**Hand-over after the visit to the regional hospital authority**

The authority is preparing a framework tender for moving sterile goods, linen and ward supplies between its central store and the wards. Porters now push this by hand, day and night. It wants a mobile robot with a lifting top module, and a shelving cart that the robot fetches, moves and leaves standing at the ward. We should plan for 200 sets a year, one robot and one cart each.

**Load**
- The cart holds 300 kg of goods in bins on a 600 x 800 mm footprint, up to 300 mm high.
- The lifting top is rated at 180 kg, spread evenly, because other carriers may follow.

**Duty**
- 2 m/s alone and 1 m/s with a cart.
- 13 hours on one charge at a mean draw of 120 W, from a 48 V supply.
- Ramps of 5 %, and lift sills with steps up to 15 mm.
- With a loaded cart, it stops from 1 m/s within 1 m on the level.

**Room**
- Robot and cart together stay within 1,000 x 1,000 mm in plan, because parking bays are marked out at that size.
- Door heads are 2,100 mm high, and bins may stand on the top shelf.
- The goods lift takes 630 kg and an attendant rides along, so the loaded set may weigh 550 kg.

**Environment and rules**
- Indoors, among patients and visitors. IP21.
- ISO 3691-4 for driverless trucks. The tender asks for the evidence.
- The authority's own porters change the battery, without tools.

**Price**
- Bids above about €35,000 a set will not be read.

**Our side**
We have the usual machine-building shop: machining, sheet metal, welding, assembly and electronics. Regular suppliers cover castings, forgings, mouldings in plastic and rubber, extrusions, formed sheet, gears, springs, printed parts, woodwork and coatings.

## Design

**Grip without carrying the cart**

The first question is whether the robot carries the cart or only pulls it. I estimate the cart at 58 kg, so loaded it weighs 358 kg. The top is rated at 180 kg. Lifting the cart clear is out, and it stays on its own castors.

Pulling needs grip. I put base and module at 137 kg, which makes the loaded set 495 kg. A 5 % ramp takes 495 x 9.81 x 0.05 = 243 N, and rolling at 2 % adds 97 N, so 340 N in all. Only part of the robot's weight stands on its drive wheels. With no help from the cart they would carry about 600 N, which gives 360 N at a friction of 0.6. That is too close.

So the lift borrows weight. Two square bars lie in slots in the cart, pressed down by four springs, and four blades on the robot rise under them. The last 15 mm of lift brings each spring's compression from 7 to 22 mm, at 19.4 N/mm. Together they put 1,700 N of the cart's weight on the robot, just under the rated 180 kg. The drive wheels then carry about 1,360 N. The cart pulls back some 500 mm above the floor and unloads them again, so I count on 600 N of pull, an estimate still to be tested.

Notches 25 mm deep in the blade heads take the bars and tow by upright flanks. Their flares, and two flared webs under the cart, gather a cart that stands a little off.

The 800 mm side of the load lies across the travel. Turned the other way, the cart would be about 680 mm wide. Two castor rails of 100 mm would leave 480 mm between them, and the base is 580 mm wide. As chosen, the cart is 880 mm wide and 610 mm long, with 680 mm between the rails.

**Keeping the wheels down on a sill**

Middle drive wheels let the robot turn on the spot, with a castor in each corner. On a rigid chassis a 15 mm sill under the front castors would lift the drive wheels. I join each drive wheel to its front castor by an arm that pivots 115 mm ahead of the wheel and 185 mm behind the castor. The chassis rests on the two pivots and the rear castors. A wheel on a 15 mm step swings its arm 4.1 degrees against the chassis, and the stop is at 5.5. The common 25 mm axle carries about 1,100 N a side. This load comes in at wheel and castor, on average 83 mm outside the axle's support, so the axle sees 1,100 N x 83 mm = 91 N m, or 60 MPa.

Each 200 mm wheel has a 500 W motor and a 15:1 right-angle gearbox. At 191 rpm that is 2 m/s, with the motor at 2,865 of its 3,000 rpm. Rated torque is 22 N m a wheel, or 440 N for both against the 340 N needed. Two 6205 bearings on a hollow spindle carry the wheel, so the gearbox shaft only turns it. Spring-applied brakes of 2 N m act through the gears and give 600 N at the floor.

**Fifty millimetres of lift in a low housing**

The module has 115 mm of height inside. An actuator with a 50 mm stroke is about 200 mm between its pins when drawn in, so it cannot stand upright. Four synchronised spindles would fit, but they need four drives or a belt, and the price speaks against them. One actuator lies flat and pushes a 50 mm crank on the rear cross shaft. Two links turn the front shaft with it. Four 60 mm arms with rollers raise the carriage, and two 20 mm rods guide it.

With 180 kg plus a carriage of about 19 kg, the arms need 1,950 N x 0.06 m = 117 N m at mid-stroke. At the top, where the crank's lever is shortest, the actuator pushes 2.4 kN of its 4 kN. The worst shaft bearing takes about 1.4 kN on a journal 20 x 20 mm, or 3.5 MPa, which acetal carries dry. The screw locks itself. The actuator cannot pull, so the blades sink by their own weight and cannot trap a hand with its force.

Lowered, the blade heads pass 10 mm under the cart's bars.

**Seeing out through the cart**

Two scanners at opposite corners look out 195 mm above the floor, through a gap between the base's two decks. The cart must stay out of that plane. Its castor rails end at 140 mm and its side frames start at 224 mm. Only four struts of 20 mm cross between them. A safety controller reads scanners, stop buttons and wheel speed, and drops motor contactors, brakes and lift.

**Making 200 a year**

The chassis is mostly 3 mm S235, cut by laser, folded and welded. Four pillars carry the module's load from the top plate to the lower deck. Weight decides the top plate, blades and shelf boards. The plate and blades in steel, and the boards in 1.5 mm steel sheet, would add about 50 kg and use up most or all of the goods lift's margin. So plate and blades are 6061 aluminium, and the boards are 9 mm plywood in aluminium frames. The shelves hook into notched posts at a pitch of 50 mm.

Price decides the covers. One shape of bumper and one of lower corner serve all four corners, so 800 of each a year pay for a mould. They are ABS with 1 degree of draft. The side covers are only 400 a year of each kind, and simple, so they are cut from ABS sheet and bent hot. The front and rear covers are moulded too, although only 200 of each are needed: their recess, cheeks and sill cannot be folded from one sheet. The module's housing is vacuum formed with 2 degrees of draft, then routed. A mould of that size would not pay.

Motors, gearboxes, brakes, castors, actuator, battery, scanners and controllers are bought.

**Cables, assembly, service**

Motor cables rise through the decks close to the bogie pivots, where they move least. The module connects by two M23 plugs on cables with enough slack to reach them while it hangs above the base.

The chassis is welded and coated first. Computer, rear castors, axle and bogies follow, then the electronics on the upper deck, bumpers and top plate. The module is built on the bench and bolted down through four plugged holes in its housing. The cart's top frame takes its bars and springs, then the sides, then the rack.

To change the battery, a porter presses two latches, takes off the rear cover, pulls a plunger, lays a lever down and draws the battery out. The price of the low build is that the fuses lie under the module and the top plate, which both have to come off to reach them.

**Check against the brief**

- Goods: four shelves at 75 kg make 300 kg. Strength is to be tested. On a flat floor a loaded cart puts 90 kg on each castor, and castors for 150 kg would do. If it rocks on two diagonal castors, each takes up to 179 kg. By my tally of the pieces it may be 188 kg, a quarter over 150 kg, so the cart has castors for 200 kg. That leaves 6 %, which goods stowed to one side can use up. How far the frame gives and shares the load is to be tested with goods stowed that way. If a castor then takes over 200 kg, the cart needs stronger ones.
- Bins: met. Trays are 604 x 815 mm inside, with 809 mm between the posts and at least 331 mm between shelves.
- Lift of 180 kg: 2.4 of 4 kN by calculation. To be tested.
- Speeds: the drive gives 2 m/s, and the controller holds it to 1 m/s with a cart. To be tested.
- 13 hours: 2,100 Wh against 1,560 Wh. To be tested. With 1,630 Wh the margin would be 4 %, which does not survive an ageing battery: to leave 1,560 Wh at 80 % of capacity, it needs 1,950 Wh when new. So it has 13 x 9 cells of 5 Ah and 3.6 V, which leave 1,680 Wh at 80 %. Each is 21.7 mm thick and 70 mm long. Lying lengthwise at a pitch of 22.5 mm, six abreast and five high, they take 135 x 113 mm of the 143 x 130 mm inside the case. Four such blocks have room for 120 cells and take 280 of the 326 mm ahead of the grip. At 70 g each, the cells weigh 8.2 kg of the battery's 13 kg.
- 48 V: met. 13 cells in series at 3.6 V give 46.8 V, the usual nominal 48 V battery.
- Ramp: missed. The motors suffice; grip is to be tested. Ramps have to be taken at 0.3 m/s, a limit that the safety controller sets only for docking and sills. For ramps it lacks the means named under the risks below.
- Sills: the bogies have the travel. From rest, two loaded cart castors against a square 15 mm step need about 920 N, more than the robot pulls. It has to roll over with some speed. After a stop against the step, the computer has to back the set off for a fresh run at 0.3 m/s. To be tested. If the run fails, the cart needs larger wheels.
- Stopping: 0.41 m of braking from 1 m/s on the level, plus reaction. To be tested.
- Plan: met, 880 x 854 mm over the stop buttons, and 957 mm wide with the cart's castors swung out.
- Door heads: met. The rack is 1,730 mm high, and a bin on the top shelf reaches 2,015 mm.
- Weight: 495 kg loaded by specification. My tally of the pieces comes nearer 513 kg. Both are under 550 kg, to be confirmed on the scales.
- IP21: not met as drawn, and to be tested for base and module. The wheel wells open into the space between the decks. From there, six cable grommets of 41 mm bore, five in the upper deck and the middle one in the lower, lead to the electronics and the battery bay. They would let the 12.5 mm test ball through, and have to be closed round the cables. The module's blade slots let drips in. They would fall on the contacts of the stop buttons, which lie under two slots, and could run along a cable to the board, which lies under a closed strip of the roof. So a hood of 3 mm aluminium covers the board with at least 4 mm to spare on every side, and reaches out under the nearest slot, where the actuator's cable crosses. Actuator, buttons and lamp are bought sealed to IP65. The drip test also has to show that nothing creeps in along the cables, the actuator's included, because it enters under the hood's front edge, where water can run off.
- ISO 3691-4: open, and to be tested. The evidence still needs a risk assessment, the performance levels of the safety functions, the missing ramp sensors, and proof that the struts' shadows hide no leg from the scanners.
- Battery without tools: met. Latches, plunger, lever and grip are all worked by hand.
- Price: not costed, so €35,000 a set is not shown. Parts and labour have to be added up before the bid. The shared corner moulds, bent side covers, formed housing and single actuator serve it.

Two risks remain. Nothing latches the cart down, and one loaded only at the top may overturn in an emergency stop from 1 m/s down a ramp. So ramps have to be taken slowly, and heavy goods go low. On the level, too, such a stop and the push of the springs can raise the cart's rear castors. Whether it stays upright must be worked out before release; if not, it needs a latch or gentler braking. The computer has to slow down to 0.3 m/s ahead of a ramp. The safety controller must also enforce this from a floor mark well before it, read by two sensors, because a stop tripped on the slope is the very one that overturns the cart. Still to be worked out are a mark that both sensors read surely from under the base at 1 m/s, where they sit, and what the controller does when one of them misses it. The sensors are not in the design yet, and must be before release. This is to be proved with a top-loaded cart. An empty cart weighs hardly more than the springs' 543 N of preload. The lift board has to keep the cart on the floor by the actuator's current, which shows only the springs until the castors are already off. So once it stops rising, the board lowers the blades to where they just meet the bars; that costs grip and needs trials.

design.py (build123d, millimetres) builds the pieces and their assembly, and ends with product, the parts list, where each made piece names the folder of its shop programs. Its other words: bodies: what moves as one, the first standing still; joins: how the copies of a body hold; joints: a tree, each at 0 in the pose drawn; stops: copies that meet at the end of a range; loops: pins that close a linkage; couples: gears, screws, belts and cables; followers: pushed along until they touch; rolls: how it runs on the floor; springs: their two ends; cables: drawn only; order: each copy with the way it comes from, and how far; show: about six seconds of the product at work; along: threaded on before the wire is fixed; carries: the load of its use; yearly: how many are made in a year; spec: the ratings, loads, sizes and flows of such a product; drives: what moves each axis; tools: tool points with their payload; unit: two parts of one bought reducer or screw. Part 1 of 4:

FILE: design.py
"""Mobile robot with a lifting top module, docked under a shelving cart. x across, y forward, z up."""

import math

from build123d import *
from build123d.topology import topo_explore_connected_faces


# ---- Base: outline and levels
BASE_W, BASE_L, BASE_H = 580, 800, 300
CORNER_R = 100
CASTOR_X, CASTOR_Y = BASE_W / 2 - CORNER_R, BASE_L / 2 - CORNER_R  # the corners are struck about the swivel axes
CLEARANCE = 28
BAND_Z, BAND_TOP = 122, 168  # the lower band of the covers
GAP_Z, GAP_TOP = 180, 213  # the scanners look out between the two decks
WALL = 3  # chassis sheet and covers
DECK_Z = GAP_TOP + WALL
DECK_INSET = 20
TOP_T = 10
TOP_Z = BASE_H - TOP_T
COVER_Z, COVER_TOP = 208, TOP_Z - 1
NECK_Z, NECK_IN = 266, 10  # the corner bumpers step in under the top plate
UPPER_LEG, LOWER_LEG = 76, 100  # straight ends of the corner covers
SKIRT_X, SKIRT_Y, SKIRT_Z = 268, 183, 32
END_HALF, CHEEK_X, CHEEK_Y, SILL_Z = 112, 84, 380, 38
VENTS_Z, VENT_Y, VENT_D = (83, 110, 150), 342, 16
LAMP_AT, LAMP_Z, LAMP_W, LAMP_H = 33, 233, 40, 28  # along the leg from the corner's start
LAMP_BOARD, LAMP_BOARD_AT, LENS_AT, LENS_T = (52, 33), 94.3, 98.2, 2
NEAR_Z, NEAR_BEZEL = 280, (62, 14, 1.5)  # the proximity sensors' black faces, over the lamps
NEAR_WINDOW, NEAR_NOSE, NEAR_TILT = (26, 8), (14, 6), 35  # they look down at the floor
BUMPER_SCREWS = [(-61, 72), (-5, 72), (72, -61), (72, -5)]  # about the corner's centre
CORNER_SCREWS = [(-80, 68), (68, -80)]
BUMPER_PAD, BUMPER_FLANGE, WELL_D, WELL_WALL = 4, 56, 18, 2.2
LEAN, SHUT_OFF = math.tan(math.radians(1)), math.tan(math.radians(3))  # draft of the moulded covers, and of the edges along which their moulds shut
ROOT_R, RIB_R = WALL / 2, 0.8  # their inside corners: between walls; at ribs and under screw heads
END_WALL_AT = (22, 26)  # the free edge of a lower corner's end wall, below and above
GUSSET_T, GUSSET_Z, GUSSET_R = 2, DECK_Z + 1, (94, 82)  # inside each end of a bumper: its free edge, over the deck and under the flange
STRIP_X, STRIP_L, END_STRIP_X, END_STRIP_L = 240, 390, 120, 50  # status lights

# ---- Chassis
TUB_X, TUB_Y = 85, 300
WAIST_X, WAIST_Y, WAIST_START = 229, TUB_Y + WALL, 55
WAIST_KNEE_Y, WELL_Y, WELL_X = 130, 88, 176
WAIST_SCANNER_X, WAIST_PLAIN_X = 152, 195
BULKHEAD_Y, STAY_TOP = 178, 68
PILLAR_X, PILLAR_Y, PILLAR_D, PILLAR_THREAD = 100, 190, 25, 18
SEAT_T, SEAT_W, SEAT_X = 4, 104, (95, 245)
END_SCREW = (70, 192)  # x, z
DOOR_Y, RIM_Y = WAIST_Y + 2, BASE_L / 2 - 16
SKIRT_SCREW = (106, 198)  # y, z
SIDE_SCREW = (150, 232)  # y, z
SIDE_BUTTON = (195, 266)  # y, z: the mode key on the right; the power button, half a turn on, on the left
MOTOR_HOLE, SIGNAL_HOLE, MAIN_HOLE = (135, 112), (122, 226), (0, 168)
CABLE_GROMMET = (50, 41)  # hole, bore
STRIP_HOLE, STRIP_FEED_Z = (END_STRIP_X, 280), GAP_Z + 6
HATCH_X, HATCH, HATCH_LID, HATCH_T = 215, (62, 168), (90, 200), 2
HATCH_SCREWS = (76, 184)
GROMMET = (20, 11)  # hole, bore
ANTENNA_AT, PORT_AT = (20, 55), (15, 0)  # on the compartment cover
PORT_THREAD, PORT_OUTLET = 20, (30, 21.6)  # the M23 sockets for the module; the reach and height of their plugs' cable ends
MODULE_BOLTS = (480, 340)

# ---- Battery bay
BATTERY_W, BATTERY_Y, BATTERY_Z, BATTERY_PLAY = 147, (-268, 92), (39, 173), 1
RUNNER_X, RUNNER_Z, RUNNER_W, RUNNER_SCREWS, RUNNER_T, RUNNER_SUNK, RUNNER_RAMP = 55, 163, 20, (-225, 60), 8, 1, 30
SOCKET_Y, SOCKET_Z, SOCKET, SOCKET_PITCH, SOCKET_EAR = 112, 125, (60, 28), 80, 10
BATTERY_PLUG, FUNNEL = (48, 16), (3, 5)  # the socket's mouth: wider a side, deep
LEVER_X, LEVER_Y, LEVER_Z, LEVER_TOP = TUB_X - WALL - 0.4, -253, 48, 150
LEVER_GRIP = TUB_X - LEVER_X + WALL
PLUNGER_AT, PLUNGER, PLUNGER_SLOT = (-288, 137), (8, 15, 4, 4), 1.2  # y, z; thread and its length, pin and its travel; the battery's end play
COMPUTER_Y, COMPUTER, COMPUTER_SCREWS = 200, (140, 100, 52), (100, 75)
CONTACTS_Y, CONTACTS, CONTACTS_PITCH = 274, (96, 28), 116

# ---- Bogies and drives
WHEEL_D, WHEEL_W, TRACK, RIM_D = 200, 38, 403, 186
RIM_GROOVES, RIM_GROOVE = (10, 28), (4, 1)  # they key the tread to the hub: their places across it; width, depth
WHEEL_Z = WHEEL_D / 2
PIVOT_Y, PIVOT_Z, BOGIE_SWING = 115, 60, (-5.5, 4.8)  # wheel up, castor up: a sill of 20 either way
TAIL_STOP = (-130, -155)  # where the arm's tail meets the lower deck
AXLE_D, AXLE_PLAY, BUSH_D, BUSH_L, BUSH_FLANGE, BOSS_D = 25, 0.04, 28, 21.5, 1.5, 35
ARM_X, ARM_T = 170, 10
ARM_OUT = ARM_X + ARM_T
BOSS_X = 116
AXLE_BOSS_X, AXLE_BOSS_D = (70, BOSS_X - BUSH_FLANGE - 0.2), 35
SPACER_X, SPACER_T = ARM_OUT + BUSH_FLANGE + 0.2, 2
CLIP_T, CLIP_GROOVE = 1.2, (23.9, 1.3)  # DIN 471 for 25
PLATFORM_T, PLATFORM_END = 8, 346
PILOT_D, GEARBOX_PCD = 40, 60
DRIVE_TILT, RATIO = 9, 15  # the motor rises to pass over the axle
GEARBOX_NOSE, MOTOR_IN, MOTOR_L, MOTOR_D, MOTOR_SCREWS = 50, 38, 92, 75, 62
BRAKE_D, BRAKE_L, BRAKE_PCD, ENCODER_PITCH = 76, 32, 66, 46
OUTPUT_D, OUTPUT_END, KEY_W, KEY_L, KEY_Z = 16, 76, 5, 28, 61
BEARING, BEARING_PRESS = (25, 52, 15), 0.025  # 6205; its outer ring turns under the load, so its seat is N7
BEARING_Z = 10  # wheel sizes run outward from the arm's outer face
BEARING_END = BEARING_Z + 2 * BEARING[2]
TYRE_Z = TRACK / 2 - ARM_OUT - WHEEL_W / 2
SPINDLE_FLANGE = (78, 6)
HUB_FACE, RING_T, RING_PCD, RING_THREAD, HUB_HOLES = BEARING_END + 3, 8, 70, 14, (130, 32)
HUB_NOSE = 90
KEYWAY = OUTPUT_D / 2 + 2.3  # DIN 6885

# ---- Castors: wheel, tread width, height; bearings of the wheels from their swivel axes
BASE_CASTOR, CART_CASTOR = (125, 32, 150), (100, 32, 128)
CASTOR_PLATE, CASTOR_HOLES, CASTOR_TRAIL = (100, 85, 3), (80, 60), 38
BASE_TRAILS, CART_TRAILS = (-120, -90, -55, -40), (-75, -90, -20, -80)

# ---- On the upper deck: middle, size, pitch of the screws, terminals in a row
SCANNER_OUT, SCANNER_EARS, SCAN_Z = 18, (-52, 52), 195
CONTROLLER = ((0, -65), (140, 130, 32), (156, 100), 10)
CONVERTER = ((205, -110), (80, 110, 40), (50, 126), 6)
SAFETY = ((-205, -110), (90, 110, 62), (60, 126), 8)
ROUTER = ((0, -262), (100, 74, 28), (116, 40), 4)
CHOPPER = ((0, -180), (110, 60, 36), (126, 40), 4)
CONTACTOR = ((215, 40), (58, 45, 60), (35, 61), 4)
DC_CONTACTOR = ((198, 150), (54, 54, 46), (24, 70), 3)  # the charger's on the right, the battery's on the left
FOOT_T, LEDGE, TERMINAL_DEEP = 5, (12, 16), 4
POWER_BOARD = ((0, 80), (140, 90), (130, 80))
CARRIER_BOARD = ((0, 255), (140, 90), (130, 80))
BOARD_T, STANDOFF_H = 1.6, 10
FUSE_PEGS = [(-11, -2), (-18.5, -2), (19.5, -22)]  # the power board's blade-fuse holders: the battery's two, the converter's
CAMERA_X, CAMERA_Y, CAMERA_Z, CAMERA, CAMERA_PITCH = 50, 371, 250, (90, 25, 25), 45
CAMERA_FOOT = (70, 350)
SERVICE_W, SERVICE_Y, SERVICE_Z, SERVICE_FOOT = 76, -355, 250, (28, -335)  # the brake release, behind the rear cover
# Plugs on the boards, from each board's middle
POWER_PLUGS = {"battery": (-27, 25), "charger": (22, 34), "drives": (-25, -34), "converter": (25, -34), "monitor": (60, -10), "coils": (60, 18), "start": (48, 38)}
CARRIER_PLUGS = {"supply": (-42, -35), "controller": (12, -36), "speed": (12, -20), "battery": (48, -36), "release": (-42, -10),
                 "lamps": (-44, 37), "status": (-23, 37), "sensors": (-2, 37), "computer": (19, 37), "safety": (42, 37),
                 **{f"{hand} {lead}": (s * 62, y) for hand, s in (("right", 1), ("left", -1)) for lead, y in (("hall", -20), ("brake", -1), ("encoder", 17))}}
LIFT_PLUGS = {"supply": (20, 7), "actuator": (-24, 26), "robot": (22, -14), "sensors": (0, -48), "lamp": (-25, -24)}
LAMP_PLUGS = [(s * 9, -8) for s in (1, -1)]

# ---- Top module
HOUSING_W, HOUSING_L, HOUSING_R, HOUSING_Z, HOUSING_TOP = 574, 794, 95, 306, 425
HOUSING_T, HOUSING_EDGE, HOUSING_DRAFT = 4, 8, 2
CORNER_POST, STRIP_POST, MIDDLE_POST, BUTTON_POST = (250, 250), (180, 130), (50, 150), (30, -378)
POST_D, ROD_THREAD, STOP_WASHER, ACCESS_D = 12, 13, (30, 4), 20
GREEN_AT, BLUE_AT, STOP_AT, BUTTON_HOLE = (0, 388), (-25, 342), (60, 342), 22.5  # x, z; holes to IEC 60947-5-1
BLADES_X = [136 * (k - 1.5) for k in range(4)]
BLADE_T, BLADE_Z, BLADE_STEM, BLADE_KNEE = 15, 401, 366, 460
HEAD_T, HEAD_Z, HEAD_TOP, HEAD_HEEL, HEAD_NOSE = 20, 476, 512, 384, (402, 490)
HEAD_SEAT, HEAD_BORE = 502, 16  # under the sleeves' heads
HEAD_SLIDE, HEAD_FLOAT = 3, 0.2  # acetal grows more than its blade, so the front hole is a slot: longer than wide, and free under the sleeve's head
SLOT_W, SLOT_L = BLADE_T + 5, 2 * BLADE_STEM + 5  # no finger goes in beside a blade
SLOT_RECESS = (HOUSING_L, 2)  # each slot runs out over the housing's edge as a shallow groove: long, deep
STROKE, LIFT_UP = 50, 15  # as drawn the blades just meet the cart's bars; the last of the stroke presses their springs
LIFT_DOWN = STROKE - LIFT_UP
# The lift inside
PLATE_T = 6
PLATE_TOP = BASE_H + PLATE_T
SHAFTS_Y, SHAFT_Z, SHAFT_D, JOURNAL_D, JOURNAL_X = (-235, 120), 355, 25, 20, 113.5
SHAFT_FLAT, JOURNAL_FLAT = 10.5, 8.5  # from the axis; they set cranks and arms at their angle
LIFT_ARM, LIFT_ARM_X, LIFT_ARM_T, CRANK, CRANK_T = 60, 140, 12, 50, 6
ROLLER_D, ROLLER_Z = 22, SHAFT_Z + STROKE / 2 - LIFT_UP
LIFT_ANGLE = math.degrees(math.asin((ROLLER_Z - SHAFT_Z) / LIFT_ARM))
ARM_REACH, LEAST_REACH = LIFT_ARM * math.cos(math.radians(LIFT_ANGLE)), math.sqrt(LIFT_ARM ** 2 - (STROKE / 2) ** 2)
CRANK_DY, CRANK_Z = -CRANK * math.sin(math.radians(LIFT_ANGLE)), SHAFT_Z + CRANK * math.cos(math.radians(LIFT_ANGLE))
ACTUATOR_X, LINK_X, ANCHOR, PIN_D, FORK_GAP, FORK_W = 22, -92, (-15, 385), 10, 7.4, 19.4
PIN_GROOVE = (8, 1.1)  # DIN 6799
ACTUATOR_L = math.dist(ANCHOR, (SHAFTS_Y[0] + CRANK_DY, CRANK_Z))
BLOCK_X, BLOCK, BLOCK_CAP, BLOCK_PITCH, BLOCK_PAD = 124, (20, 64), 16, 44, 8
BLOCK_Z = PLATE_TOP + BLOCK_PAD
RAIL_X, RAIL_T, RAIL_Z = 154, 8, 344
BEAM_Y, BEAM_W, BEAM_T = 305, 50, 12
BEAM_Z = BLADE_Z - BEAM_T
GUIDE_D, GUIDE_PLAY, GUIDE_BUSH, GUIDE_COLLAR, GUIDE_THREAD = 20, 0.1, (23, 30, 11.5), 35, 18  # the bush: outside, flange, length
ROD_FOOT, ROD_FOOT_SCREWS, ROD_FOOT_HOLE = (64, 90, 15), (44, 68), 9  # the holes leave 1.5 each way to line the rod up
ROD_Z, ROD_TOP = PLATE_TOP + ROD_FOOT[2], BLADE_Z + LIFT_UP
SWITCH_X, SWITCH_Y, SWITCH_TOP, SWITCH_FOOT, FLAG_Z = 135, -110, 400, (112, 30), 360
SWITCHES_Z = (FLAG_Z - LIFT_DOWN, BEAM_Z + LIFT_UP)  # an edge of the rail covers each 2 before its hard stop
CART_SENSOR_X = 110
LIFT_BOARD = ((112, 5), (64, 110), (54, 100))
HOOD_X, HOOD_Y, HOOD_Z = (54, 148), (-54, 62, 82), 356  # over the lift board: its sides; rear edge, wall and foot; underside
HOOD_SCREWS = [(88, 75), (136, 75)]

# ---- Cart
CART_W, CART_L, CART_H = 880, 610, 1730
TUBE, TUBE_T, TUBE_R = 35, 2, 4
FRAME_Z, FRAME_TOP = 224, 580
LEG_X, LEG_Y, INSIDE_X = (CART_W - TUBE) / 2, (CART_L - TUBE) / 2, CART_W / 2 - TUBE
PANEL_T, PANEL_SCREWS = 2, (-185, 0, 185)
PANEL_SLOTS_Z, PANEL_SLOT = (310, 400), (8, 28)  # in its end flanges
ARCH_Z, ARCH_TOP, ARCH_X, ARCH_FOOT = 464, 538, 231, 340
PANEL_BOLT_Y, PANEL_BOLTS_Z = 254, (474, 494, 528)
ARCH_PAD, ARCH_BOLT_Y, ARCH_BOLTS_Z = 10, LEG_Y, (476, 520, 558)  # the outer two also clamp the post's spigot
ARCH_HALF = INSIDE_X - ARCH_PAD
CART_RAIL_W, CART_RAIL_T = 100, 12
CART_CASTOR_X, CART_CASTOR_Y = (CART_W - CART_RAIL_W) / 2, 262
STRUT_Y, STRUT_D, STRUT_IN = 212, 20, 10  # so deep in the rail, welded from both sides
STRUT_HOLE = STRUT_D + 0.25
BAR_Y, BAR_Z, BAR, BAR_PLAY, BAR_TRAVEL = 150, 487, 20, 1, 30  # the blades' notches take these sprung bars; BAR_Z is their underside
NOTCH_FLARE, GUIDE_FLARE = (22, 12), (25, 27)  # wide, high: they gather a cart that stands 25 off
HANGER_X, HANGER_T, HANGER_TOP = 245, 4, 594
SPRING_WIRE, SPRING_D, SPRING_COILS, SPRING_FREE = 5, 45, 5, 80  # 19 N/mm: the four put 1700 N of a loaded cart on the robot
SPRING_SEAT = (49, 5, 34, 8)  # flange and spigot: across, high
SPRING_X, SPRING_Z = HANGER_X + HANGER_T + SPRING_SEAT[0] / 2 + 0.5, (BAR_Z + BAR + SPRING_SEAT[1], HANGER_TOP - HANGER_T - SPRING_SEAT[1])
GUIDE_X = BLADES_X[-1] + HEAD_T / 2 + 2
POST_T, NOTCH_PITCH, NOTCH_Z, NOTCHES = 2.5, 50, 596, 23
NOTCH_DEEP, NOTCH_H, NOTCH_NOSE = 14, 17, 4
SPIGOT, SPIGOT_IN, SPIGOT_UP, SPIGOT_THREAD = 30, 120, 15, 14
POST_X = INSIDE_X + TUBE_T + SPIGOT / 2  # the spigot is drawn against the leg's inner wall
SHELF_NOTCHES = (0, 7, 15, 22)
SHELVES_Z = [NOTCH_Z + NOTCH_PITCH * k for k in SHELF_NOTCHES]
SHELF_W, EDGE_H, EDGE_W, EDGE_BOX, EDGE_T, EDGE_RIM, BOARD_PLY = 792, 25, 15, 10, 2, 3, 9
HOOK_T, HOOK_X, HOOK_TOP, HOOK_BEND = 3, INSIDE_X + 5.5, 12, 257
HAND_SLOT_X, HAND_SLOT = 300, (150, 28)

# ---- Screws
CLEAR = {3: 3.4, 4: 4.5, 5: 5.5, 6: 6.6, 8: 9, 10: 11}
PITCH = {3: 0.5, 4: 0.7, 5: 0.8, 6: 1, 8: 1.25, 10: 1.5, 12: 1}
CLINCH = {5: (6.4, 8.7, 2, 0.9), 6: (8.75, 11, 4, 0.9), 8: (10.5, 12.7, 5.5, 1.4)}  # self-clinching nuts: hole, body, height, shank
CLINCH_HOLE = CLINCH[6][0]
LIMITER, LIMITER_HEAD = {6: (6.4, 10), 8: (8.5, 13)}, (15.5, 2)  # headed steel sleeves in plastic: bore, seat; the head
CAP_HEAD = {3: (5.5, 2.5), 4: (7, 3), 5: (8.5, 4), 6: (10, 5), 8: (13, 6)}  # diameter, key
BUTTON_HEAD = {3: (5.7, 2), 4: (7.6, 2.5), 5: (9.5, 3), 6: (10.5, 4), 8: (14, 5), 10: (17.5, 6)}

SIDES = (1, -1)  # right, left; or front, rear
CORNERS = ((1, 1), (-1, 1), (-1, -1), (1, -1))
X, Y, Z = Vector(1, 0, 0), Vector(0, 1, 0), Vector(0, 0, 1)
CUT = Mode.SUBTRACT


# ---- Features that many pieces share

def outline(*corners):
    """A sketch through corners (x, y), or (x, y, radius) where one is rounded."""
    runs = []
    for before, corner, after in zip(corners[-1:] + corners[:-1], corners, corners[1:] + corners[:1]):
        tip = Vector(*corner[:2])
        if len(corner) < 3 or not corner[2]:
            runs.append([tip])
            continue
        a, b = (Vector(*before[:2]) - tip).normalized(), (Vector(*after[:2]) - tip).normalized()
        half = math.acos(a.dot(b)) / 2
        leg, bulge = corner[2] / math.tan(half), corner[2] / math.sin(half) - corner[2]
        runs.append([tip + a * leg, tip + (a + b).normalized() * bulge, tip + b * leg])
    with BuildSketch() as sketch:
        with BuildLine():
            for run, following in zip(runs, runs[1:] + runs[:1]):
                if len(run) == 3:
                    ThreePointArc(*run)
                if (run[-1] - following[0]).length > 1e-6:
                    Line(run[-1], following[0])
        make_face()
    return sketch.sketch


def folded(points, t, radius=None):
    """The section of a sheet whose outer face runs through points, with the metal on its left."""
    radius = radius or t
    line = [Vector(*p) for p in points]
    lefts = [Z.cross(b - a).normalized() for a, b in zip(line, line[1:])]
    near, far = [], []
    for k, p in enumerate(line):
        a, b = lefts[max(k - 1, 0)], lefts[min(k, len(lefts) - 1)]
        q, turn = p + (a + b) * (t / (1 + a.dot(b))), a.cross(b).Z
        radii = (0, 0) if abs(turn) < 1e-9 else (radius + t, radius) if turn > 0 else (radius, radius + t)
        near.append((p.X, p.Y, radii[0]))
        far.append((q.X, q.Y, radii[1]))
    return outline(*near, *far[::-1])


def both_ways(*half):
    """The corners of an outline that is symmetric about x = 0, from those of its right half."""
    return [*half, *[(-c[0], *c[1:]) for c in half[::-1]]]


def slab(sketch, axis, start, end, mode=Mode.ADD):
    """Extrudes a sketch along an axis. Its two directions are y, z along X; x, z along Y; x, y along Z."""
    plane = Plane.YZ.offset(start) if axis is X else Plane.XZ.offset(-start) if axis is Y else Plane.XY.offset(start)
    extrude(plane * sketch, amount=abs(end - start), dir=axis * math.copysign(1, end - start), mode=mode)


def carved(first, second, mode=Mode.ADD):
    """The solid that has both these views, each a sketch and the axis that it is seen along."""
    with BuildPart(mode=Mode.PRIVATE) as solid:
        slab(*first, -BASE_L, BASE_L)
        slab(*second, -BASE_L, BASE_L, Mode.INTERSECT)
    add(solid.part, mode=mode)


def box(xs, ys, zs, radius=0, mode=Mode.ADD):
    """A block between limits; a single number stands for plus and minus. Its upright edges may be rounded."""
    (x0, x1), (y0, y1), (z0, z1) = [(-v, v) if isinstance(v, (int, float)) else v for v in (xs, ys, zs)]
    slab(outline((x0, y0, radius), (x1, y0, radius), (x1, y1, radius), (x0, y1, radius)), Z, z0, z1, mode)


def rounds(d, axis, spots, start, end, mode=Mode.ADD):
    """Round bosses along an axis, at spots given as for slab."""
    with BuildSketch(mode=Mode.PRIVATE) as circles:
        with Locations(*spots):
            Circle(d / 2)
    slab(circles.sketch, axis, start, end, mode)


def holes(d, axis, spots, start, end):
    rounds(d, axis, spots, start, end, CUT)


def tapped(d, axis, spots, face, depth):
    """Blind tapped holes, drilled three pitches deeper than the thread. The sign of depth gives their way."""
    holes(d, axis, spots, face, face + depth)
    holes(round(d - PITCH[d], 1), axis, spots, face, face + depth + math.copysign(3 * PITCH[d], depth))


def countersunk(d, spots, face, way, sunk=0):
    """Holes along z for ISO 10642 screws that go in that way from the face."""
    with Locations(*[at((*spot, face), Z * -way) for spot in spots]):
        CounterSinkHole(CLEAR[d] / 2, 1.12 * d + sunk, counter_sink_angle=90)


def turned(*profile, mode=Mode.ADD):
    """Revolves corners (radius, z) about z."""
    revolve(Plane.XZ * outline(*profile), Axis.Z, mode=mode)


def hexagon(flats, start, end, mode=Mode.ADD):
    with BuildSketch(mode=Mode.PRIVATE) as sketch:
        RegularPolygon(flats / 2, 6, major_radius=False)
    slab(sketch.sketch, Z, start, end, mode)


def grid(pitch, middle=(0, 0)):
    return [(middle[0] + a * pitch[0] / 2, middle[1] + b * pitch[1] / 2) for a, b in CORNERS]


def diagonal(pitch, middle=(0, 0)):
    return grid(pitch, middle)[::2]


def circle_of(pcd, count, start=0):
    return [(pcd / 2 * math.cos(a), pcd / 2 * math.sin(a)) for a in (math.radians(start + 360 * k / count) for k in range(count))]


def mirrored(spot):
    return grid((2 * spot[0], 2 * spot[1]))


def at(point, up=Z, across=None):
    """The place of a copy whose own z points up that way."""
    return Location(Plane(point, across, up) if across else Plane(point, z_dir=up))


def spots_of(places, spots):
    return [tuple((place * Pos(*spot)).position)[:2] for place in places for spot in spots]


ORIGIN = [(0, 0)]
HALF_TURNS = [Rot(0, 0, 0), Rot(0, 0, 180)]
CORNER_PLACES = [Pos(a * CASTOR_X, b * CASTOR_Y) * Rot(0, 0, 90 * k) for k, (a, b) in enumerate(CORNERS)]
SCANNER_PLACES = [corner * Pos(SCANNER_OUT, SCANNER_OUT, DECK_Z) * Rot(0, 0, 45) for corner in CORNER_PLACES[1::2]]
SCANNER_SCREWS = [(SCANNER_EARS[0], s * SCANNER_EARS[1]) for s in SIDES]
CONTACTOR_PLACES, DC_PLACES = ([Pos(s * x, y, DECK_Z) for s in SIDES] for x, y in (CONTACTOR[0], DC_CONTACTOR[0]))
UNIT_SCREWS = [*[spot for middle, _, pitch, _ in (CONTROLLER, CONVERTER, SAFETY, ROUTER, CHOPPER) for spot in diagonal(pitch, middle)],
               *spots_of(CONTACTOR_PLACES, diagonal(CONTACTOR[2])), *spots_of(DC_PLACES, diagonal(DC_CONTACTOR[2]))]
CAMERA_FEET = [(s * CAMERA_FOOT[0], CAMERA_FOOT[1]) for s in SIDES]
SERVICE_FEET = [(s * SERVICE_FOOT[0], SERVICE_FOOT[1]) for s in SIDES]
CAMERA_SCREWS = [(s * CAMERA_X + e * CAMERA_PITCH / 2, CAMERA_Z) for s in SIDES for e in SIDES]
DECK_STANDOFFS = [spot for middle, _, pitch in (POWER_BOARD, CARRIER_BOARD) for spot in grid(pitch, middle)]
HATCH_PLACES = [turn * Pos(HATCH_X, 0, BASE_H) for turn in HALF_TURNS]
CABLE_HOLES = [MAIN_HOLE, *mirrored(MOTOR_HOLE)[:2], *mirrored(SIGNAL_HOLE)[:2]]
RUNNER_SPOTS = [(s * RUNNER_X, y) for s in SIDES for y in RUNNER_SCREWS]
CONTACT_SPOTS = [(s * CONTACTS_PITCH / 2, CONTACTS_Y) for s in SIDES]
BLOCK_SPOTS = [(s * BLOCK_X, y) for y in SHAFTS_Y for s in SIDES]
BLOCK_SCREWS = [(x, y + e * BLOCK_PITCH / 2) for x, y in BLOCK_SPOTS for e in SIDES]
GUIDE_SPOTS = [(0, s * BEAM_Y) for s in SIDES]
ROD_FOOT_SPOTS = [spot for middle in GUIDE_SPOTS for spot in grid(ROD_FOOT_SCREWS, middle)]
HOUSING_POSTS = [*mirrored(CORNER_POST), *mirrored(STRIP_POST), *mirrored(MIDDLE_POST)[::3], *mirrored(BUTTON_POST)[::2]]  # under each strip of the top, and behind the stop buttons
SWITCH_SCREWS = [(SWITCH_FOOT[0], SWITCH_Y + e * SWITCH_FOOT[1] / 2) for e in SIDES]


# ---- Chassis: one weldment. Its pieces have their origin on the floor under the robot's middle

def make_tub():
    """The keel: battery bay behind the axle, computer ahead of it."""
    top = GAP_Z - WALL
    with BuildPart() as tub:
        slab(folded([(-TUB_X, top), (-TUB_X, CLEARANCE), (TUB_X, CLEARANCE), (TUB_X, top)], WALL), Y, -TUB_Y, TUB_Y)
        holes(AXLE_BOSS_D + 0.3, X, [(PIVOT_Y, PIVOT_Z)], -TUB_X, TUB_X)
        holes(PIN_D + 0.2, X, [(LEVER_Y, LEVER_Z)], -TUB_X, TUB_X)
        r = PLUNGER[2] / 2 + 0.5
        slab(outline(*[(y, z, r) for y, z in grid((2 * r + PLUNGER_SLOT, 2 * r), (PLUNGER_AT[0] + PLUNGER_SLOT / 2, PLUNGER_AT[1]))]), X, 0, TUB_X, CUT)
        box(TUB_X, (SOCKET_Y - 0.1, SOCKET_Y + WALL + 0.1), (top - SOCKET_EAR, top), mode=CUT)
        holes(3, Z, RUNNER_SPOTS, CLEARANCE, CLEARANCE + WALL)
        holes(3, X, [(y, RUNNER_Z) for y in RUNNER_SCREWS], -TUB_X, TUB_X)
        holes(CLEAR[4], Z, CONTACT_SPOTS + grid(COMPUTER_SCREWS, (0, COMPUTER_Y)), CLEARANCE, CLEARANCE + WALL)
        box(CONTACTS[0] / 2 + 0.5, (CONTACTS_Y - CONTACTS[1] / 2 - 0.5, CONTACTS_Y + CONTACTS[1] / 2 + 0.5), (CLEARANCE, CLEARANCE + WALL), 3, CUT)
    return tub.part


def make_socket_plate():
    """Its ears lie in the tub's notches. Its flange stands in the way of the plug of a battery that is upside down."""
    half, top, low = TUB_X - WALL, GAP_Z - WALL, sum(BATTERY_Z) - SOCKET_Z - 1
    with BuildPart() as plate:
        slab(folded([(BATTERY_Y[1] + 3, low), (SOCKET_Y + WALL, low), (SOCKET_Y + WALL, top)], WALL), X, -half, half)
        box(TUB_X, (SOCKET_Y, SOCKET_Y + WALL), (top - SOCKET_EAR, top))
        box(SOCKET[0] / 2 + 0.5, (SOCKET_Y, SOCKET_Y + WALL), (SOCKET_Z - SOCKET[1] / 2 - 0.5, SOCKET_Z + SOCKET[1] / 2 + 0.5), mode=CUT)
        holes(3, Y, [(s * SOCKET_PITCH / 2, SOCKET_Z) for s in SIDES], SOCKET_Y, SOCKET_Y + WALL)
    return plate.part


def sleeve(inside, outside, long):
    r, bore = outside / 2, inside / 2
    with BuildPart() as boss:
        turned((bore + 0.5, 0), (r - 0.5, 0), (r, 0.5), (r, long - 0.5), (r - 0.5, long), (bore + 0.5, long), (bore, long - 0.5), (bore, 0.5))
    return boss.part


def make_axle_boss():
    """The two are reamed in line after welding."""
    return sleeve(AXLE_D, AXLE_BOSS_D, AXLE_BOSS_X[1] - AXLE_BOSS_X[0])


def make_lower_deck():
    """Floor of the scanner gap, open at the sides for the drive wheels."""
    x, y, side = BASE_W / 2 - DECK_INSET, BASE_L / 2 - DECK_INSET, CASTOR_Y - LOWER_LEG
    quarter = [(WELL_X, WELL_Y, 6), (WAIST_X - 0.5, WELL_Y), (WAIST_X - 0.5, WAIST_KNEE_Y), (WAIST_X + 5, WAIST_KNEE_Y), (WAIST_X + 5, side), (x, side), (x, y, CORNER_R - DECK_INSET),
               (CASTOR_X - LOWER_LEG, y), (CASTOR_X - LOWER_LEG, WAIST_Y + 2, 1)]
    with BuildPart() as deck:
        slab(outline(*both_ways(*[(c[0], -c[1], *c[2:]) for c in quarter[::-1]], *quarter)), Z, GAP_Z - WALL, GAP_Z)
        holes(CABLE_GROMMET[0], Z, CABLE_HOLES, GAP_Z - WALL, GAP_Z)
        holes(CLINCH_HOLE, Z, spots_of(CORNER_PLACES, CORNER_SCREWS), GAP_Z - WALL, GAP_Z)
    return deck.part


def waist_wall(corner_x, end):
    """A quarter of the wall round the core of the scanner gap, at the front (end 1) or the rear."""
    line = [(WAIST_X, end * (WELL_Y + 2)), (WAIST_X, end * WAIST_KNEE_Y), (corner_x, end * (WAIST_Y + 2)), (WAIST_START, end * (WAIST_Y + 2))]
    with BuildPart() as wall:
        slab(folded(line[::end], WALL), Z, GAP_Z, GAP_TOP)
        holes(CLINCH_HOLE, Y, [END_SCREW], end * (WAIST_Y - 2), end * (WAIST_Y + 3))
        holes(CLINCH_HOLE, X, [(end * SKIRT_SCREW[0], SKIRT_SCREW[1])], WAIST_X - WALL, WAIST_X)
        holes(5, Y, [(END_STRIP_X, STRIP_FEED_Z)], end * (WAIST_Y - 2), end * (WAIST_Y + 3))
    return wall.part


def make_waist_wall():
    return waist_wall(WAIST_PLAIN_X, 1)


def make_scanner_wall():
    return waist_wall(WAIST_SCANNER_X, -1)


def make_upper_deck():
    """Carries scanners, controls and corner bumpers; its flanges take the side covers."""
    x, y, side = BASE_W / 2 - WALL, BASE_L / 2 - WALL - 1, CASTOR_Y - UPPER_LEG - 4
    quarter = [(x - 8, side + 4), (x - 1, side + 4), (x - 1, y, CORNER_R - WALL - 1), (END_HALF + 1, y), (END_HALF + 1, RIM_Y - 2, 1)]
    with BuildPart() as deck:
        slab(outline(*both_ways(*[(c[0], -c[1], *c[2:]) for c in quarter[::-1]], *quarter)), Z, GAP_TOP, DECK_Z)
        slab(folded([(-x, SIDE_SCREW[1] + 14), (-x, GAP_TOP), (x, GAP_TOP), (x, SIDE_SCREW[1] + 14)], WALL), Y, -side, side)
        holes(CLINCH_HOLE, X, [(s * SIDE_SCREW[0], SIDE_SCREW[1]) for s in SIDES], -x, x)
        for d, spots in ((CABLE_GROMMET[0], CABLE_HOLES), (GROMMET[0], mirrored(STRIP_HOLE)),
                         (PILLAR_D + 0.4, mirrored((PILLAR_X, PILLAR_Y))), (80, spots_of(SCANNER_PLACES, ORIGIN)), (CLINCH_HOLE, spots_of(CORNER_PLACES, BUMPER_SCREWS)),
                         (CLINCH[5][0], spots_of(SCANNER_PLACES, SCANNER_SCREWS)), (3, CAMERA_FEET + SERVICE_FEET + UNIT_SCREWS + DECK_STANDOFFS)):
            holes(d, Z, spots, GAP_TOP, DECK_Z)
    return deck.part


def make_bulkhead():
    """Closes the well of a rear castor and backs the side cover."""
    edge = BASE_W / 2 - WALL - 0.5
    with BuildPart() as plate:
        slab(outline((TUB_X, SKIRT_Z + 3), (SKIRT_X - WALL, SKIRT_Z + 3), (edge, BAND_Z + 1), (edge, BAND_TOP - 4), (edge - 22, GAP_Z - WALL - 1), (WAIST_X, GAP_Z - WALL - 1), (WAIST_X, GAP_Z - WALL), (TUB_X, GAP_Z - WALL)), Y, -WALL / 2, WALL / 2)
    return plate.part


def make_skirt_stay():
    """The bogie passes over it."""
    with BuildPart() as stay:
        slab(outline((TUB_X, SKIRT_Z + 3), (SKIRT_X - WALL, SKIRT_Z + 3), (SKIRT_X + 5, STAY_TOP, 3), (TUB_X, STAY_TOP)), Y, -WALL / 2, WALL / 2)
    return stay.part


def make_castor_seat():
    """Origin: the rear castor's swivel axis, on the floor."""
    half, top = SEAT_W / 2, GAP_Z - WALL
    with BuildPart() as seat:
        slab(folded([(-half, top), (-half, BASE_CASTOR[2]), (half, BASE_CASTOR[2]), (half, top)], SEAT_T), X, SEAT_X[0] - CASTOR_X, SEAT_X[1] - CASTOR_X)
        holes(CLINCH[8][0], Z, grid(CASTOR_HOLES), BASE_CASTOR[2], BASE_CASTOR[2] + SEAT_T)
    return seat.part


def make_pillar():
    r, high = PILLAR_D / 2, TOP_Z - GAP_Z
    with BuildPart() as pillar:
        turned((0, 0), (r, 0), (r, high - 1), (r - 1, high), (0, high))
        tapped(8, Z, ORIGIN, high, -PILLAR_THREAD)
    return pillar.part


def make_top_plate():
    with BuildPart() as plate:
        box(BASE_W / 2, BASE_L / 2, (0, TOP_T), CORNER_R)
        for s in SIDES:
            box((s * HATCH_X - HATCH[0] / 2, s * HATCH_X + HATCH[0] / 2), HATCH[1] / 2, (0, TOP_T), 12, CUT)
        countersunk(8, mirrored((PILLAR_X, PILLAR_Y)), TOP_T, -1)
        holes(8, Z, grid(MODULE_BOLTS), 0, TOP_T)
        holes(3, Z, spots_of(HATCH_PLACES, grid(HATCH_SCREWS)), 0, TOP_T)
    return plate.part


def make_compartment_cover():
    with BuildPart() as cover:
        box(HATCH_LID[0] / 2, HATCH_LID[1] / 2, (0, HATCH_T), 8)
        holes(CLEAR[3], Z, grid(HATCH_SCREWS), 0, HATCH_T)
        holes(6.5, Z, [ANTENNA_AT], 0, HATCH_T)  # SMA bulkhead socket
        holes(PORT_THREAD + 0.3, Z, [PORT_AT], 0, HATCH_T)
    return cover.part


def make_battery_runner():
    """Its ramp lifts and centres the battery's nose."""
    rear, front = BATTERY_Y[0], BATTERY_Y[1] - 6
    with BuildPart() as runner:
        slab(outline((rear, 0), (front, 0), (front, RUNNER_T), (rear + RUNNER_RAMP, RUNNER_T), (rear, 1.5)), X, -RUNNER_W / 2, RUNNER_W / 2)
        countersunk(3, [(0, y) for y in RUNNER_SCREWS], RUNNER_T, -1, RUNNER_SUNK)
    return runner.part


def make_battery_lever():
    """Upright, its cross bar holds the battery on the socket; laid down, the battery slides out over it. Origin: the middle of its pivot."""
    x, bar, top = LEVER_X, BATTERY_Y[0] - LEVER_Y, LEVER_TOP - LEVER_Z
    catch = (PLUNGER_AT[0] - LEVER_Y, PLUNGER_AT[1] - LEVER_Z)
    back, low, heel = catch[0] - 9, top - 30, bar - 0.5
    with BuildPart() as lever:
        slab(folded([(x, back), (x, bar), (-x, bar), (-x, back)], WALL), Z, low, top)
        for s in SIDES:
            slab(outline((back, low), (back, low - 8, 4), (heel, 53, 4), (heel, 40), (-11, -11, 10), (11, -11, 10), (11, 54, 12), (bar - 7, low - 3), (bar - 7, low)), X, s * (x - WALL), s * x)
        holes(PIN_D + 0.2, X, ORIGIN, -x, x)
        holes(PLUNGER[0], X, [catch], 0, x)
    return lever.part


def make_camera_bracket():
    with BuildPart() as bracket:
        slab(folded([(CAMERA_FOOT[1] - 12, DECK_Z), (CAMERA_Y, DECK_Z), (CAMERA_Y, CAMERA_Z + 10)], WALL), X, -90, 90)
        holes(CLEAR[3], Z, CAMERA_FEET, DECK_Z, DECK_Z + WALL)
        holes(CLEAR[3], Y, CAMERA_SCREWS, CAMERA_Y - WALL, CAMERA_Y)
        holes(12, Y, [(s * CAMERA_X, CAMERA_Z) for s in SIDES], CAMERA_Y - WALL, CAMERA_Y)
    return bracket.part


def make_service_panel():
    with BuildPart() as panel:
        slab(folded([(SERVICE_Y, SERVICE_Z + 22), (SERVICE_Y, DECK_Z), (SERVICE_FOOT[1] + 10, DECK_Z)], HOUSING_T), X, -SERVICE_W / 2, SERVICE_W / 2)
        holes(CLEAR[3], Z, SERVICE_FEET, DECK_Z, DECK_Z + HOUSING_T)
        holes(BUTTON_HOLE, Y, [(0, SERVICE_Z)], SERVICE_Y, SERVICE_Y + HOUSING_T)
    return panel.part


# ---- Covers of the base

def round_the_corner(section, leg):
    """Runs a section (radius, z) along one leg, round the corner and along the other leg."""
    revolve(Plane.XZ * section, Axis.Z, 90)
    slab(section, Y, -leg, 0)
    slab(section, X, -leg, 0)


def trim_legs(leg, z):
    """Ends both legs with draft, from that level up."""
    for axis in (X, Y):
        split(bisect_by=Plane(axis * -leg + Z * z, z_dir=axis - Z * LEAN), keep=Keep.TOP)


def drafted(r, z, start):
    return r - LEAN * (z - start), z


def inside_corners(builder, shortest):
    """The edges along which two walls meet in a sharp inside corner."""
    def sharp(edge):
        first, *second = [Face(face).normal_at(edge @ 0.5) for face in topo_explore_connected_faces(edge)]
        return any(first.get_angle(normal) > 30 for normal in second)
    return builder.edges().filter_by(lambda edge: edge.length > shortest and sharp(edge) and edge.is_interior)


CORNER_LIP = CORNER_R - DECK_INSET + 0.5
CORNER_INSIDE = [(CORNER_R - WALL, BAND_Z), (*drafted(CORNER_R - WALL, BAND_TOP - 2, BAND_Z), WALL), (CORNER_LIP, GAP_Z - WALL)]
BUMPER_INSIDE = [(CORNER_R - WALL, COVER_Z), (*drafted(CORNER_R - WALL, NECK_Z - 2, COVER_Z), ROOT_R), (CORNER_R - NECK_IN - WALL, NECK_Z + 3), (*drafted(CORNER_R - NECK_IN - WALL, COVER_TOP - WALL, NECK_Z + 3), ROOT_R)]
GUSSET_TAIL = [(CORNER_R - WALL, COVER_Z), (CORNER_R - WALL - SHUT_OFF * (GUSSET_Z - COVER_Z), GUSSET_Z)]  # this part passes the deck's edge
GUSSET_EDGE = [(GUSSET_R[0], GUSSET_Z), (GUSSET_R[1], COVER_TOP - WALL)]


def make_lower_corner():
    """Origin: the castor's swivel axis, on the floor. One shape serves all four corners."""
    r, under, screw = CORNER_R, GAP_Z - WALL, CORNER_SCREWS[0]
    with BuildPart() as corner:
        round_the_corner(outline(*CORNER_INSIDE, (CORNER_LIP + 0.2, GAP_Z), (*drafted(r, BAND_TOP, BAND_Z), 5), (r, BAND_Z)), LOWER_LEG)
        for axis, across in ((X, Y), (Y, X)):
            end_wall = outline((-LOWER_LEG, BAND_Z), (WALL - LOWER_LEG, BAND_Z), (WALL - LOWER_LEG + LEAN * (under - BAND_Z), under), (-LOWER_LEG, under))
            carved((end_wall, across), (outline((END_WALL_AT[0], BAND_Z), (r - 1.5, BAND_Z), (r - 2.5, BAND_TOP - 1), (CORNER_LIP + 2, under), (END_WALL_AT[1], under)), axis))
            slab(outline((screw[1] - 9, under - WALL), (CORNER_LIP + 6.5, under - WALL), (CORNER_LIP + 2, under), (screw[1] - 9, under)), axis, 2 - LOWER_LEG, screw[0] + 9)  # screw pad
        trim_legs(LOWER_LEG, BAND_Z)
        fillet(inside_corners(corner, 2 * WALL).filter_by_position(Axis.Z, BAND_Z, under - 1), ROOT_R)
        holes(CLEAR[6], Z, CORNER_SCREWS, under - WALL, under)
    return corner.part


def screw_wells(wall, floor, mode, foot=0, root=0):
    """Cones from the bumper's flange down to the deck, rounded at the foot or flared under the flange."""
    under, r = COVER_TOP - WALL, lambda z: WELL_D / 2 + wall - LEAN * (COVER_TOP - z)
    mouth = [(r(under), under, root), (r(under) + root, under), (r(under) + root, COVER_TOP)] if root else [(r(COVER_TOP), COVER_TOP)]
    with BuildPart(mode=Mode.PRIVATE) as well:
        turned((0, floor), (r(floor), floor, foot), *mouth, (0, COVER_TOP))
    with Locations(*BUMPER_SCREWS):
        add(well.part, mode=mode)


def make_corner_bumper():
    """Holds two lamps and two proximity sensors. Origin as for the lower corner."""
    r, neck, lamp, half = CORNER_R, CORNER_R - NECK_IN, -LAMP_AT, LAMP_BOARD[0] / 2
    window = lambda w, h, z, radius: outline(*[(x, y, radius) for x, y in grid((w, h), (lamp, z))])
    foot, head, under = LAMP_Z - LAMP_BOARD[1] / 2, NECK_Z + 3, COVER_TOP - WALL
    leg_end = outline(*[(LEAN * (z - COVER_Z) + inward - UPPER_LEG, z) for inward, z in ((-1, COVER_Z), (GUSSET_T, COVER_Z), (GUSSET_T, COVER_TOP), (-1, COVER_TOP))])
    with BuildPart() as bumper:
        round_the_corner(outline(*BUMPER_INSIDE, (BUMPER_FLANGE, under), (BUMPER_FLANGE, COVER_TOP), (*drafted(neck, COVER_TOP, NECK_Z + 5), 1.5), (neck, NECK_Z + 5, ROOT_R), (*drafted(r, NECK_Z, COVER_Z), 4), (r, COVER_Z)), UPPER_LEG)
        for axis, along in ((X, Y), (Y, X)):
            carved((outline(*GUSSET_EDGE, (GUSSET_R[1], under + 1), (neck - 2, under + 1), (neck - 2, head + 1), (r - 2.5, NECK_Z - 1), (r - 1.5, GUSSET_Z)), axis), (leg_end, along))
            for e in SIDES:  # the lamp's board slides up into two ribs, where it is glued
                x = lamp + e * half
                carved((outline((neck + 1.2, foot), (r - 1.5, foot), (r - 2.5, NECK_Z - 1), (neck + 0.3, head)), along), (outline((x - 1.3, foot), (x + 1.3, foot), (x + 1.8, head), (x - 1.8, head)), axis))
        trim_legs(UPPER_LEG, COVER_Z)
        fillet(inside_corners(bumper, LAMP_BOARD[1]), RIB_R)
        for axis, along in ((X, Y), (Y, X)):
            carved((outline(*GUSSET_TAIL, (r - 1.5, GUSSET_Z), (r - 1.5, COVER_Z)), axis), (leg_end, along))
        trim_legs(UPPER_LEG, COVER_Z)
        screw_wells(WELL_WALL, DECK_Z, Mode.ADD, root=ROOT_R)
        screw_wells(0, DECK_Z + BUMPER_PAD, CUT, foot=RIB_R)
        holes(CLEAR[6], Z, BUMPER_SCREWS, DECK_Z, DECK_Z + BUMPER_PAD)
        for axis in (X, Y):
            slab(window(LAMP_BOARD[0] + 0.4, LAMP_BOARD[1] + 0.6, LAMP_Z, 0), axis, LAMP_BOARD_AT - BOARD_T - 0.1, LAMP_BOARD_AT + 0.1, CUT)
            slab(window(LAMP_W + 0.4, LAMP_H + 0.4, LAMP_Z, 5.2), axis, LENS_AT, r, CUT)
            slab(window(LAMP_W - 4, LAMP_H - 4, LAMP_Z, 3), axis, LAMP_BOARD_AT, r, CUT)
            slab(window(NEAR_WINDOW[0] + 0.4, NEAR_WINDOW[1] + 0.4, NEAR_Z, 1), axis, neck - WALL - 1, neck, CUT)
    return bumper.part


def make_lamp_lens():
    with BuildPart() as lens:
        box(LAMP_W / 2, LAMP_H / 2, (0, LENS_T), 5)
    return lens.part


def ceiling_z(y):
    """The underside of the recess's roof, which rises outward: the mould shuts along its edges."""
    return COVER_Z - SHUT_OFF * (BASE_L / 2 - y)


def tapering(half, start, end):
    """A plan that is so wide at one y and narrows toward another."""
    return outline(*both_ways((half, start), (half - LEAN * abs(end - start), end)))


def behind_fascia(mode=Mode.ADD):
    y, top = BASE_L / 2 - WALL, COVER_TOP - WALL
    carved((tapering(END_HALF - WALL, RIM_Y, y), Z), (outline((RIM_Y, ceiling_z(RIM_Y) + WALL), (y, ceiling_z(y) + WALL), (y, top - LEAN * (y - RIM_Y)), (RIM_Y, top)), X), mode)


def under_sill(mode=Mode.ADD):
    y = CHEEK_Y - WALL
    carved((tapering(CHEEK_X - WALL, DOOR_Y, y), Z), (outline((DOOR_Y, SILL_Z - 6), (y, SILL_Z - 6 * WALL / (CHEEK_Y - DOOR_Y)), (y, SILL_Z + 8), (DOOR_Y, 74)), X), mode)


def behind_door(mode=Mode.ADD):
    """The door's back edges are rounded, so that the wall runs evenly into the cheeks"""
    levels = (-SILL_Z, 2 * COVER_TOP)
    with BuildPart(mode=Mode.PRIVATE) as room:
        box(2 * END_HALF, (DOOR_Y - 50, DOOR_Y + WALL), levels)
        box(CHEEK_X + 0.3, (DOOR_Y, RIM_Y), levels, WALL + ROOT_R, CUT)
    add(room.part, mode=mode)

def end_shell(cameras):
    """Flush above the scanner gap; below it, a recessed door between two cheeks, over a sloping sill."""
    face, inner, rise = BASE_L / 2, DOOR_Y + WALL, LEAN * (BASE_L / 2 - RIM_Y)
    cheek = outline((DOOR_Y, SILL_Z - 6), (CHEEK_Y, SILL_Z), (CHEEK_Y, BAND_TOP, 8), (inner, GAP_Z - 4), (DOOR_Y, GAP_Z - 4))
    roof = outline((DOOR_Y, GAP_Z - 4), (inner, GAP_Z - 4), (inner, ceiling_z(inner)), (face, ceiling_z(face)), (face, ceiling_z(face) + WALL), (DOOR_Y, ceiling_z(DOOR_Y) + WALL, WALL))
    fascia = outline((RIM_Y, ceiling_z(RIM_Y)), (face, ceiling_z(face)), (face, COVER_TOP - rise, 2), (RIM_Y, COVER_TOP))
    with BuildPart() as cover:
        carved((tapering(CHEEK_X, DOOR_Y, face), Z), (cheek, X))
        carved((tapering(CHEEK_X - WALL - 0.3, CHEEK_Y, inner), Z), (outline((inner, 76), (CHEEK_Y, SILL_Z + 10), (CHEEK_Y, GAP_Z), (inner, GAP_Z)), X), CUT)
        under_sill(CUT)
        carved((tapering(CHEEK_X + 1.6, face, DOOR_Y), Z), (roof, X))
        carved((tapering(END_HALF, RIM_Y, face), Z), (fascia, X))
        behind_fascia(CUT)
        fillet(inside_corners(cover, 2 * WALL), ROOT_R)
        behind_door(CUT)
        holes(CLEAR[6] if cameras else CLINCH_HOLE, Y, [(s * END_SCREW[0], END_SCREW[1]) for s in SIDES], DOOR_Y, inner)  # screws at the front, latches at the rear
        if cameras:
            for s in SIDES:
                slab(outline(*[(x, z, 8) for x, z in grid((CAMERA[0] - 4, CAMERA[2] - 5), (s * CAMERA_X, CAMERA_Z))]), Y, face - WALL, face, CUT)
    return cover.part


def end_cover(cameras):
    with BuildPart() as cover:
        add(end_shell(cameras))
        holes(VENT_D, X, [(VENT_Y, z) for z in VENTS_Z], -CHEEK_X, CHEEK_X)
    return cover.part


def make_front_cover():
    return end_cover(cameras=True)


def make_rear_cover():
    return end_cover(cameras=False)


def make_side_cover():
    """Skirt, band and floor of the scanner gap; its upstand closes the wheel well."""
    x, half, upstand = BASE_W / 2, CASTOR_Y - LOWER_LEG - 1, WAIST_X + WALL
    with BuildPart() as cover:
        slab(folded([(SKIRT_X, SKIRT_Z), (x, BAND_Z), (x, BAND_TOP), (x - DECK_INSET, GAP_Z), (upstand, GAP_Z), (upstand, GAP_TOP - 1)], WALL), Y, -half, half)
        for s in SIDES:
            box((WAIST_X - 1, upstand + WALL + 2), sorted((s * (WAIST_KNEE_Y - 5), s * half)), (GAP_Z - WALL, GAP_TOP), mode=CUT)
        lean = Plane((SKIRT_X, 0, SKIRT_Z), Y, Vector(BAND_Z - SKIRT_Z, 0, SKIRT_X - x))
        for s in SIDES:
            extrude(lean * outline((s * SKIRT_Y, 0), (s * half, 0), (s * half, 80)), amount=2 * WALL, both=True, mode=CUT)
        holes(CLEAR[6], X, [(s * SKIRT_SCREW[0], SKIRT_SCREW[1]) for s in SIDES], WAIST_X, upstand)
    return cover.part


def make_upper_side_cover():
    x, half = BASE_W / 2, CASTOR_Y - UPPER_LEG - 1
    with BuildPart() as cover:
        slab(folded([(x, COVER_Z), (x, COVER_TOP), (x - 20, COVER_TOP)], WALL), Y, -half, half)
        holes(CLEAR[6], X, [(s * SIDE_SCREW[0], SIDE_SCREW[1]) for s in SIDES], x - WALL, x)
        holes(BUTTON_HOLE, X, [SIDE_BUTTON], x - WALL, x)
    return cover.part


# ---- Bogies

def make_bogie_axle():
    r, groove, foot = (AXLE_D - AXLE_PLAY) / 2, CLIP_GROOVE[0] / 2, SPACER_X + SPACER_T
    half = [(r, foot), (groove, foot), (groove, foot + CLIP_GROOVE[1]), (r, foot + CLIP_GROOVE[1]), (r, foot + 4), (r - 1, foot + 5), (0, foot + 5)]
    with BuildPart() as axle:
        turned(*[(x, -z) for x, z in half[::-1]], *half)
    return axle.part


def make_bogie_spacer():
    with BuildPart() as spacer:
        rounds(BOSS_D, Z, ORIGIN, 0, SPACER_T)
        holes(AXLE_D + 0.3, Z, ORIGIN, 0, SPACER_T)
    return spacer.part


def make_bogie_arm():
    """Its tail meets the lower deck before the tyre reaches the upper one. Origin: on the floor under the drive wheel's axis, in the middle of the plate."""
    top, t = BASE_CASTOR[2], ARM_T / 2
    heel, tip = (tuple(Vector(PIVOT_Y, PIVOT_Z) + Vector(y - PIVOT_Y, GAP_Z - WALL - PIVOT_Z).rotate(Axis.Z, -BOGIE_SWING[0]))[:2] for y in TAIL_STOP)
    with BuildPart() as arm:
        slab(outline((-40, 50, 40), (40, 50, 60), (88, 32, 25), (142, 32, 25), (188, 95, 40), (245, top - 14, 4), (245, top), (-50, top), heel, (*tip, 3), (tip[0], top - 20, 8)), X, -t, t)
        holes(PILOT_D, X, [(0, WHEEL_Z)], -t, t)
        holes(CLEAR[6], X, [(y, WHEEL_Z + z) for y, z in circle_of(GEARBOX_PCD, 4, 45 + DRIVE_TILT)], -t, t)
        holes(BOSS_D + 0.3, X, [(PIVOT_Y, PIVOT_Z)], -t, t)
    return arm.part


def make_castor_platform():
    """Origin: the front castor's swivel axis, in the middle of the plate."""
    w, arm, t = CASTOR_PLATE[0] / 2, ARM_X - CASTOR_X, PLATFORM_T / 2
    end = PLATFORM_END - CASTOR_Y
    with BuildPart() as platform:
        slab(outline((arm, -150), (arm + 26, -150, 5), (arm + 26, -92, 20), (w, -50, 10), (w, end, 8), (-w, end, 8), (-w, -55, 10), (arm, -95)), Z, -t, t)
        holes(8, Z, grid(CASTOR_HOLES), -t, t)
    return platform.part


def make_pivot_boss():
    return sleeve(BUSH_D, BOSS_D, ARM_OUT - BOSS_X)


def make_wheel_spindle():
    """Hollow: the gearbox's shaft runs through it. Origin: the arm's outer face."""
    pilot, seat, groove, (flange, thick), bore = PILOT_D / 2 - 0.02, BEARING[0] / 2, CLIP_GROOVE[0] / 2, SPINDLE_FLANGE, OUTPUT_D / 2 + 0.5
    clip, end = BEARING_END + CLIP_GROOVE[1], BEARING_END + 4.5
    with BuildPart() as spindle:
        turned((bore, -7), (pilot - 0.5, -7), (pilot, -6.5), (pilot, 0), (flange / 2, 0), (flange / 2, thick), (15.5, thick), (15.5, BEARING_Z), (seat, BEARING_Z), (seat, BEARING_END),
               (groove, BEARING_END), (groove, clip), (seat, clip), (seat, end - 1), (seat - 1, end), (bore, end))
        countersunk(6, circle_of(GEARBOX_PCD, 4, 45), thick, -1)
    return spindle.part


def rim_line():
    """Where hub and tread meet, from the inner side outward."""
    rim, (wide, deep) = RIM_D / 2, RIM_GROOVE
    grooves = [(r, TYRE_Z + z + e * wide / 2) for z in RIM_GROOVES for r, e in ((rim, -1), (rim - deep, -1), (rim - deep, 1), (rim, 1))]
    return [(rim, TYRE_Z), *grooves, (rim, TYRE_Z + WHEEL_W)]


def make_wheel_hub():
    """Its rim is knurled for the tread."""
    seat, outer = (BEARING[1] - BEARING_PRESS) / 2, TYRE_Z + WHEEL_W
    with BuildPart() as hub:
        turned((42, TYRE_Z), *rim_line(), (HUB_NOSE / 2, outer), (HUB_NOSE / 2, HUB_FACE), (seat + 0.5, HUB_FACE), (seat, HUB_FACE - 0.5), (seat, BEARING_Z), (seat - 3, BEARING_Z), (seat - 3, BEARING_Z - 3), (42, BEARING_Z - 3))
        holes(HUB_HOLES[1], Z, circle_of(HUB_HOLES[0], 6, 30), TYRE_Z, HUB_FACE)
        tapped(6, Z, circle_of(RING_PCD, 6), HUB_FACE, -RING_THREAD)
    return hub.part


def make_drive_tyre():
    """Polyurethane of 90 Shore A, moulded on the hub."""
    with BuildPart() as tyre:
        turned((WHEEL_D / 2, TYRE_Z, 4), (WHEEL_D / 2, TYRE_Z + WHEEL_W, 4), *rim_line()[::-1])
    return tyre.part


def make_drive_ring():
    """Keyed to the gearbox's shaft; its spigot centres it in the hub and holds the bearings there."""
    spigot, bore, face, back = BEARING[1] / 2 - 0.05, OUTPUT_D / 2, BEARING_END + 0.3, HUB_FACE + RING_T
    with BuildPart() as ring:
        turned((23, face), (spigot - 0.5, face), (spigot, face + 0.5), (spigot, HUB_FACE), (43, HUB_FACE), (43, back), (16, back), (16, OUTPUT_END - 1), (15, OUTPUT_END),
               (bore, OUTPUT_END), (bore, HUB_FACE + 3.5), (bore + 0.5, HUB_FACE + 3), (23, HUB_FACE + 3))
        holes(CLEAR[6], Z, circle_of(RING_PCD, 6), HUB_FACE, back)
        box((0, KEYWAY), KEY_W / 2, (HUB_FACE, OUTPUT_END), mode=CUT)
    return ring.part


# ---- Boards, bare

def bare_board(size, spots, pegs=()):
    with BuildPart() as board:
        box(size[0] / 2, size[1] / 2, (0, BOARD_T), 2)
        if spots:
            holes(3.2, Z, spots, 0, BOARD_T)
        if pegs:
            holes(2.4, Z, pegs, 0, BOARD_T)
    return board.part


def make_power_board():
    return bare_board(POWER_BOARD[1], grid(POWER_BOARD[2]), FUSE_PEGS)


def make_carrier_board():
    return bare_board(CARRIER_BOARD[1], grid(CARRIER_BOARD[2]))


def make_lift_board():
    return bare_board(LIFT_BOARD[1], grid(LIFT_BOARD[2]))
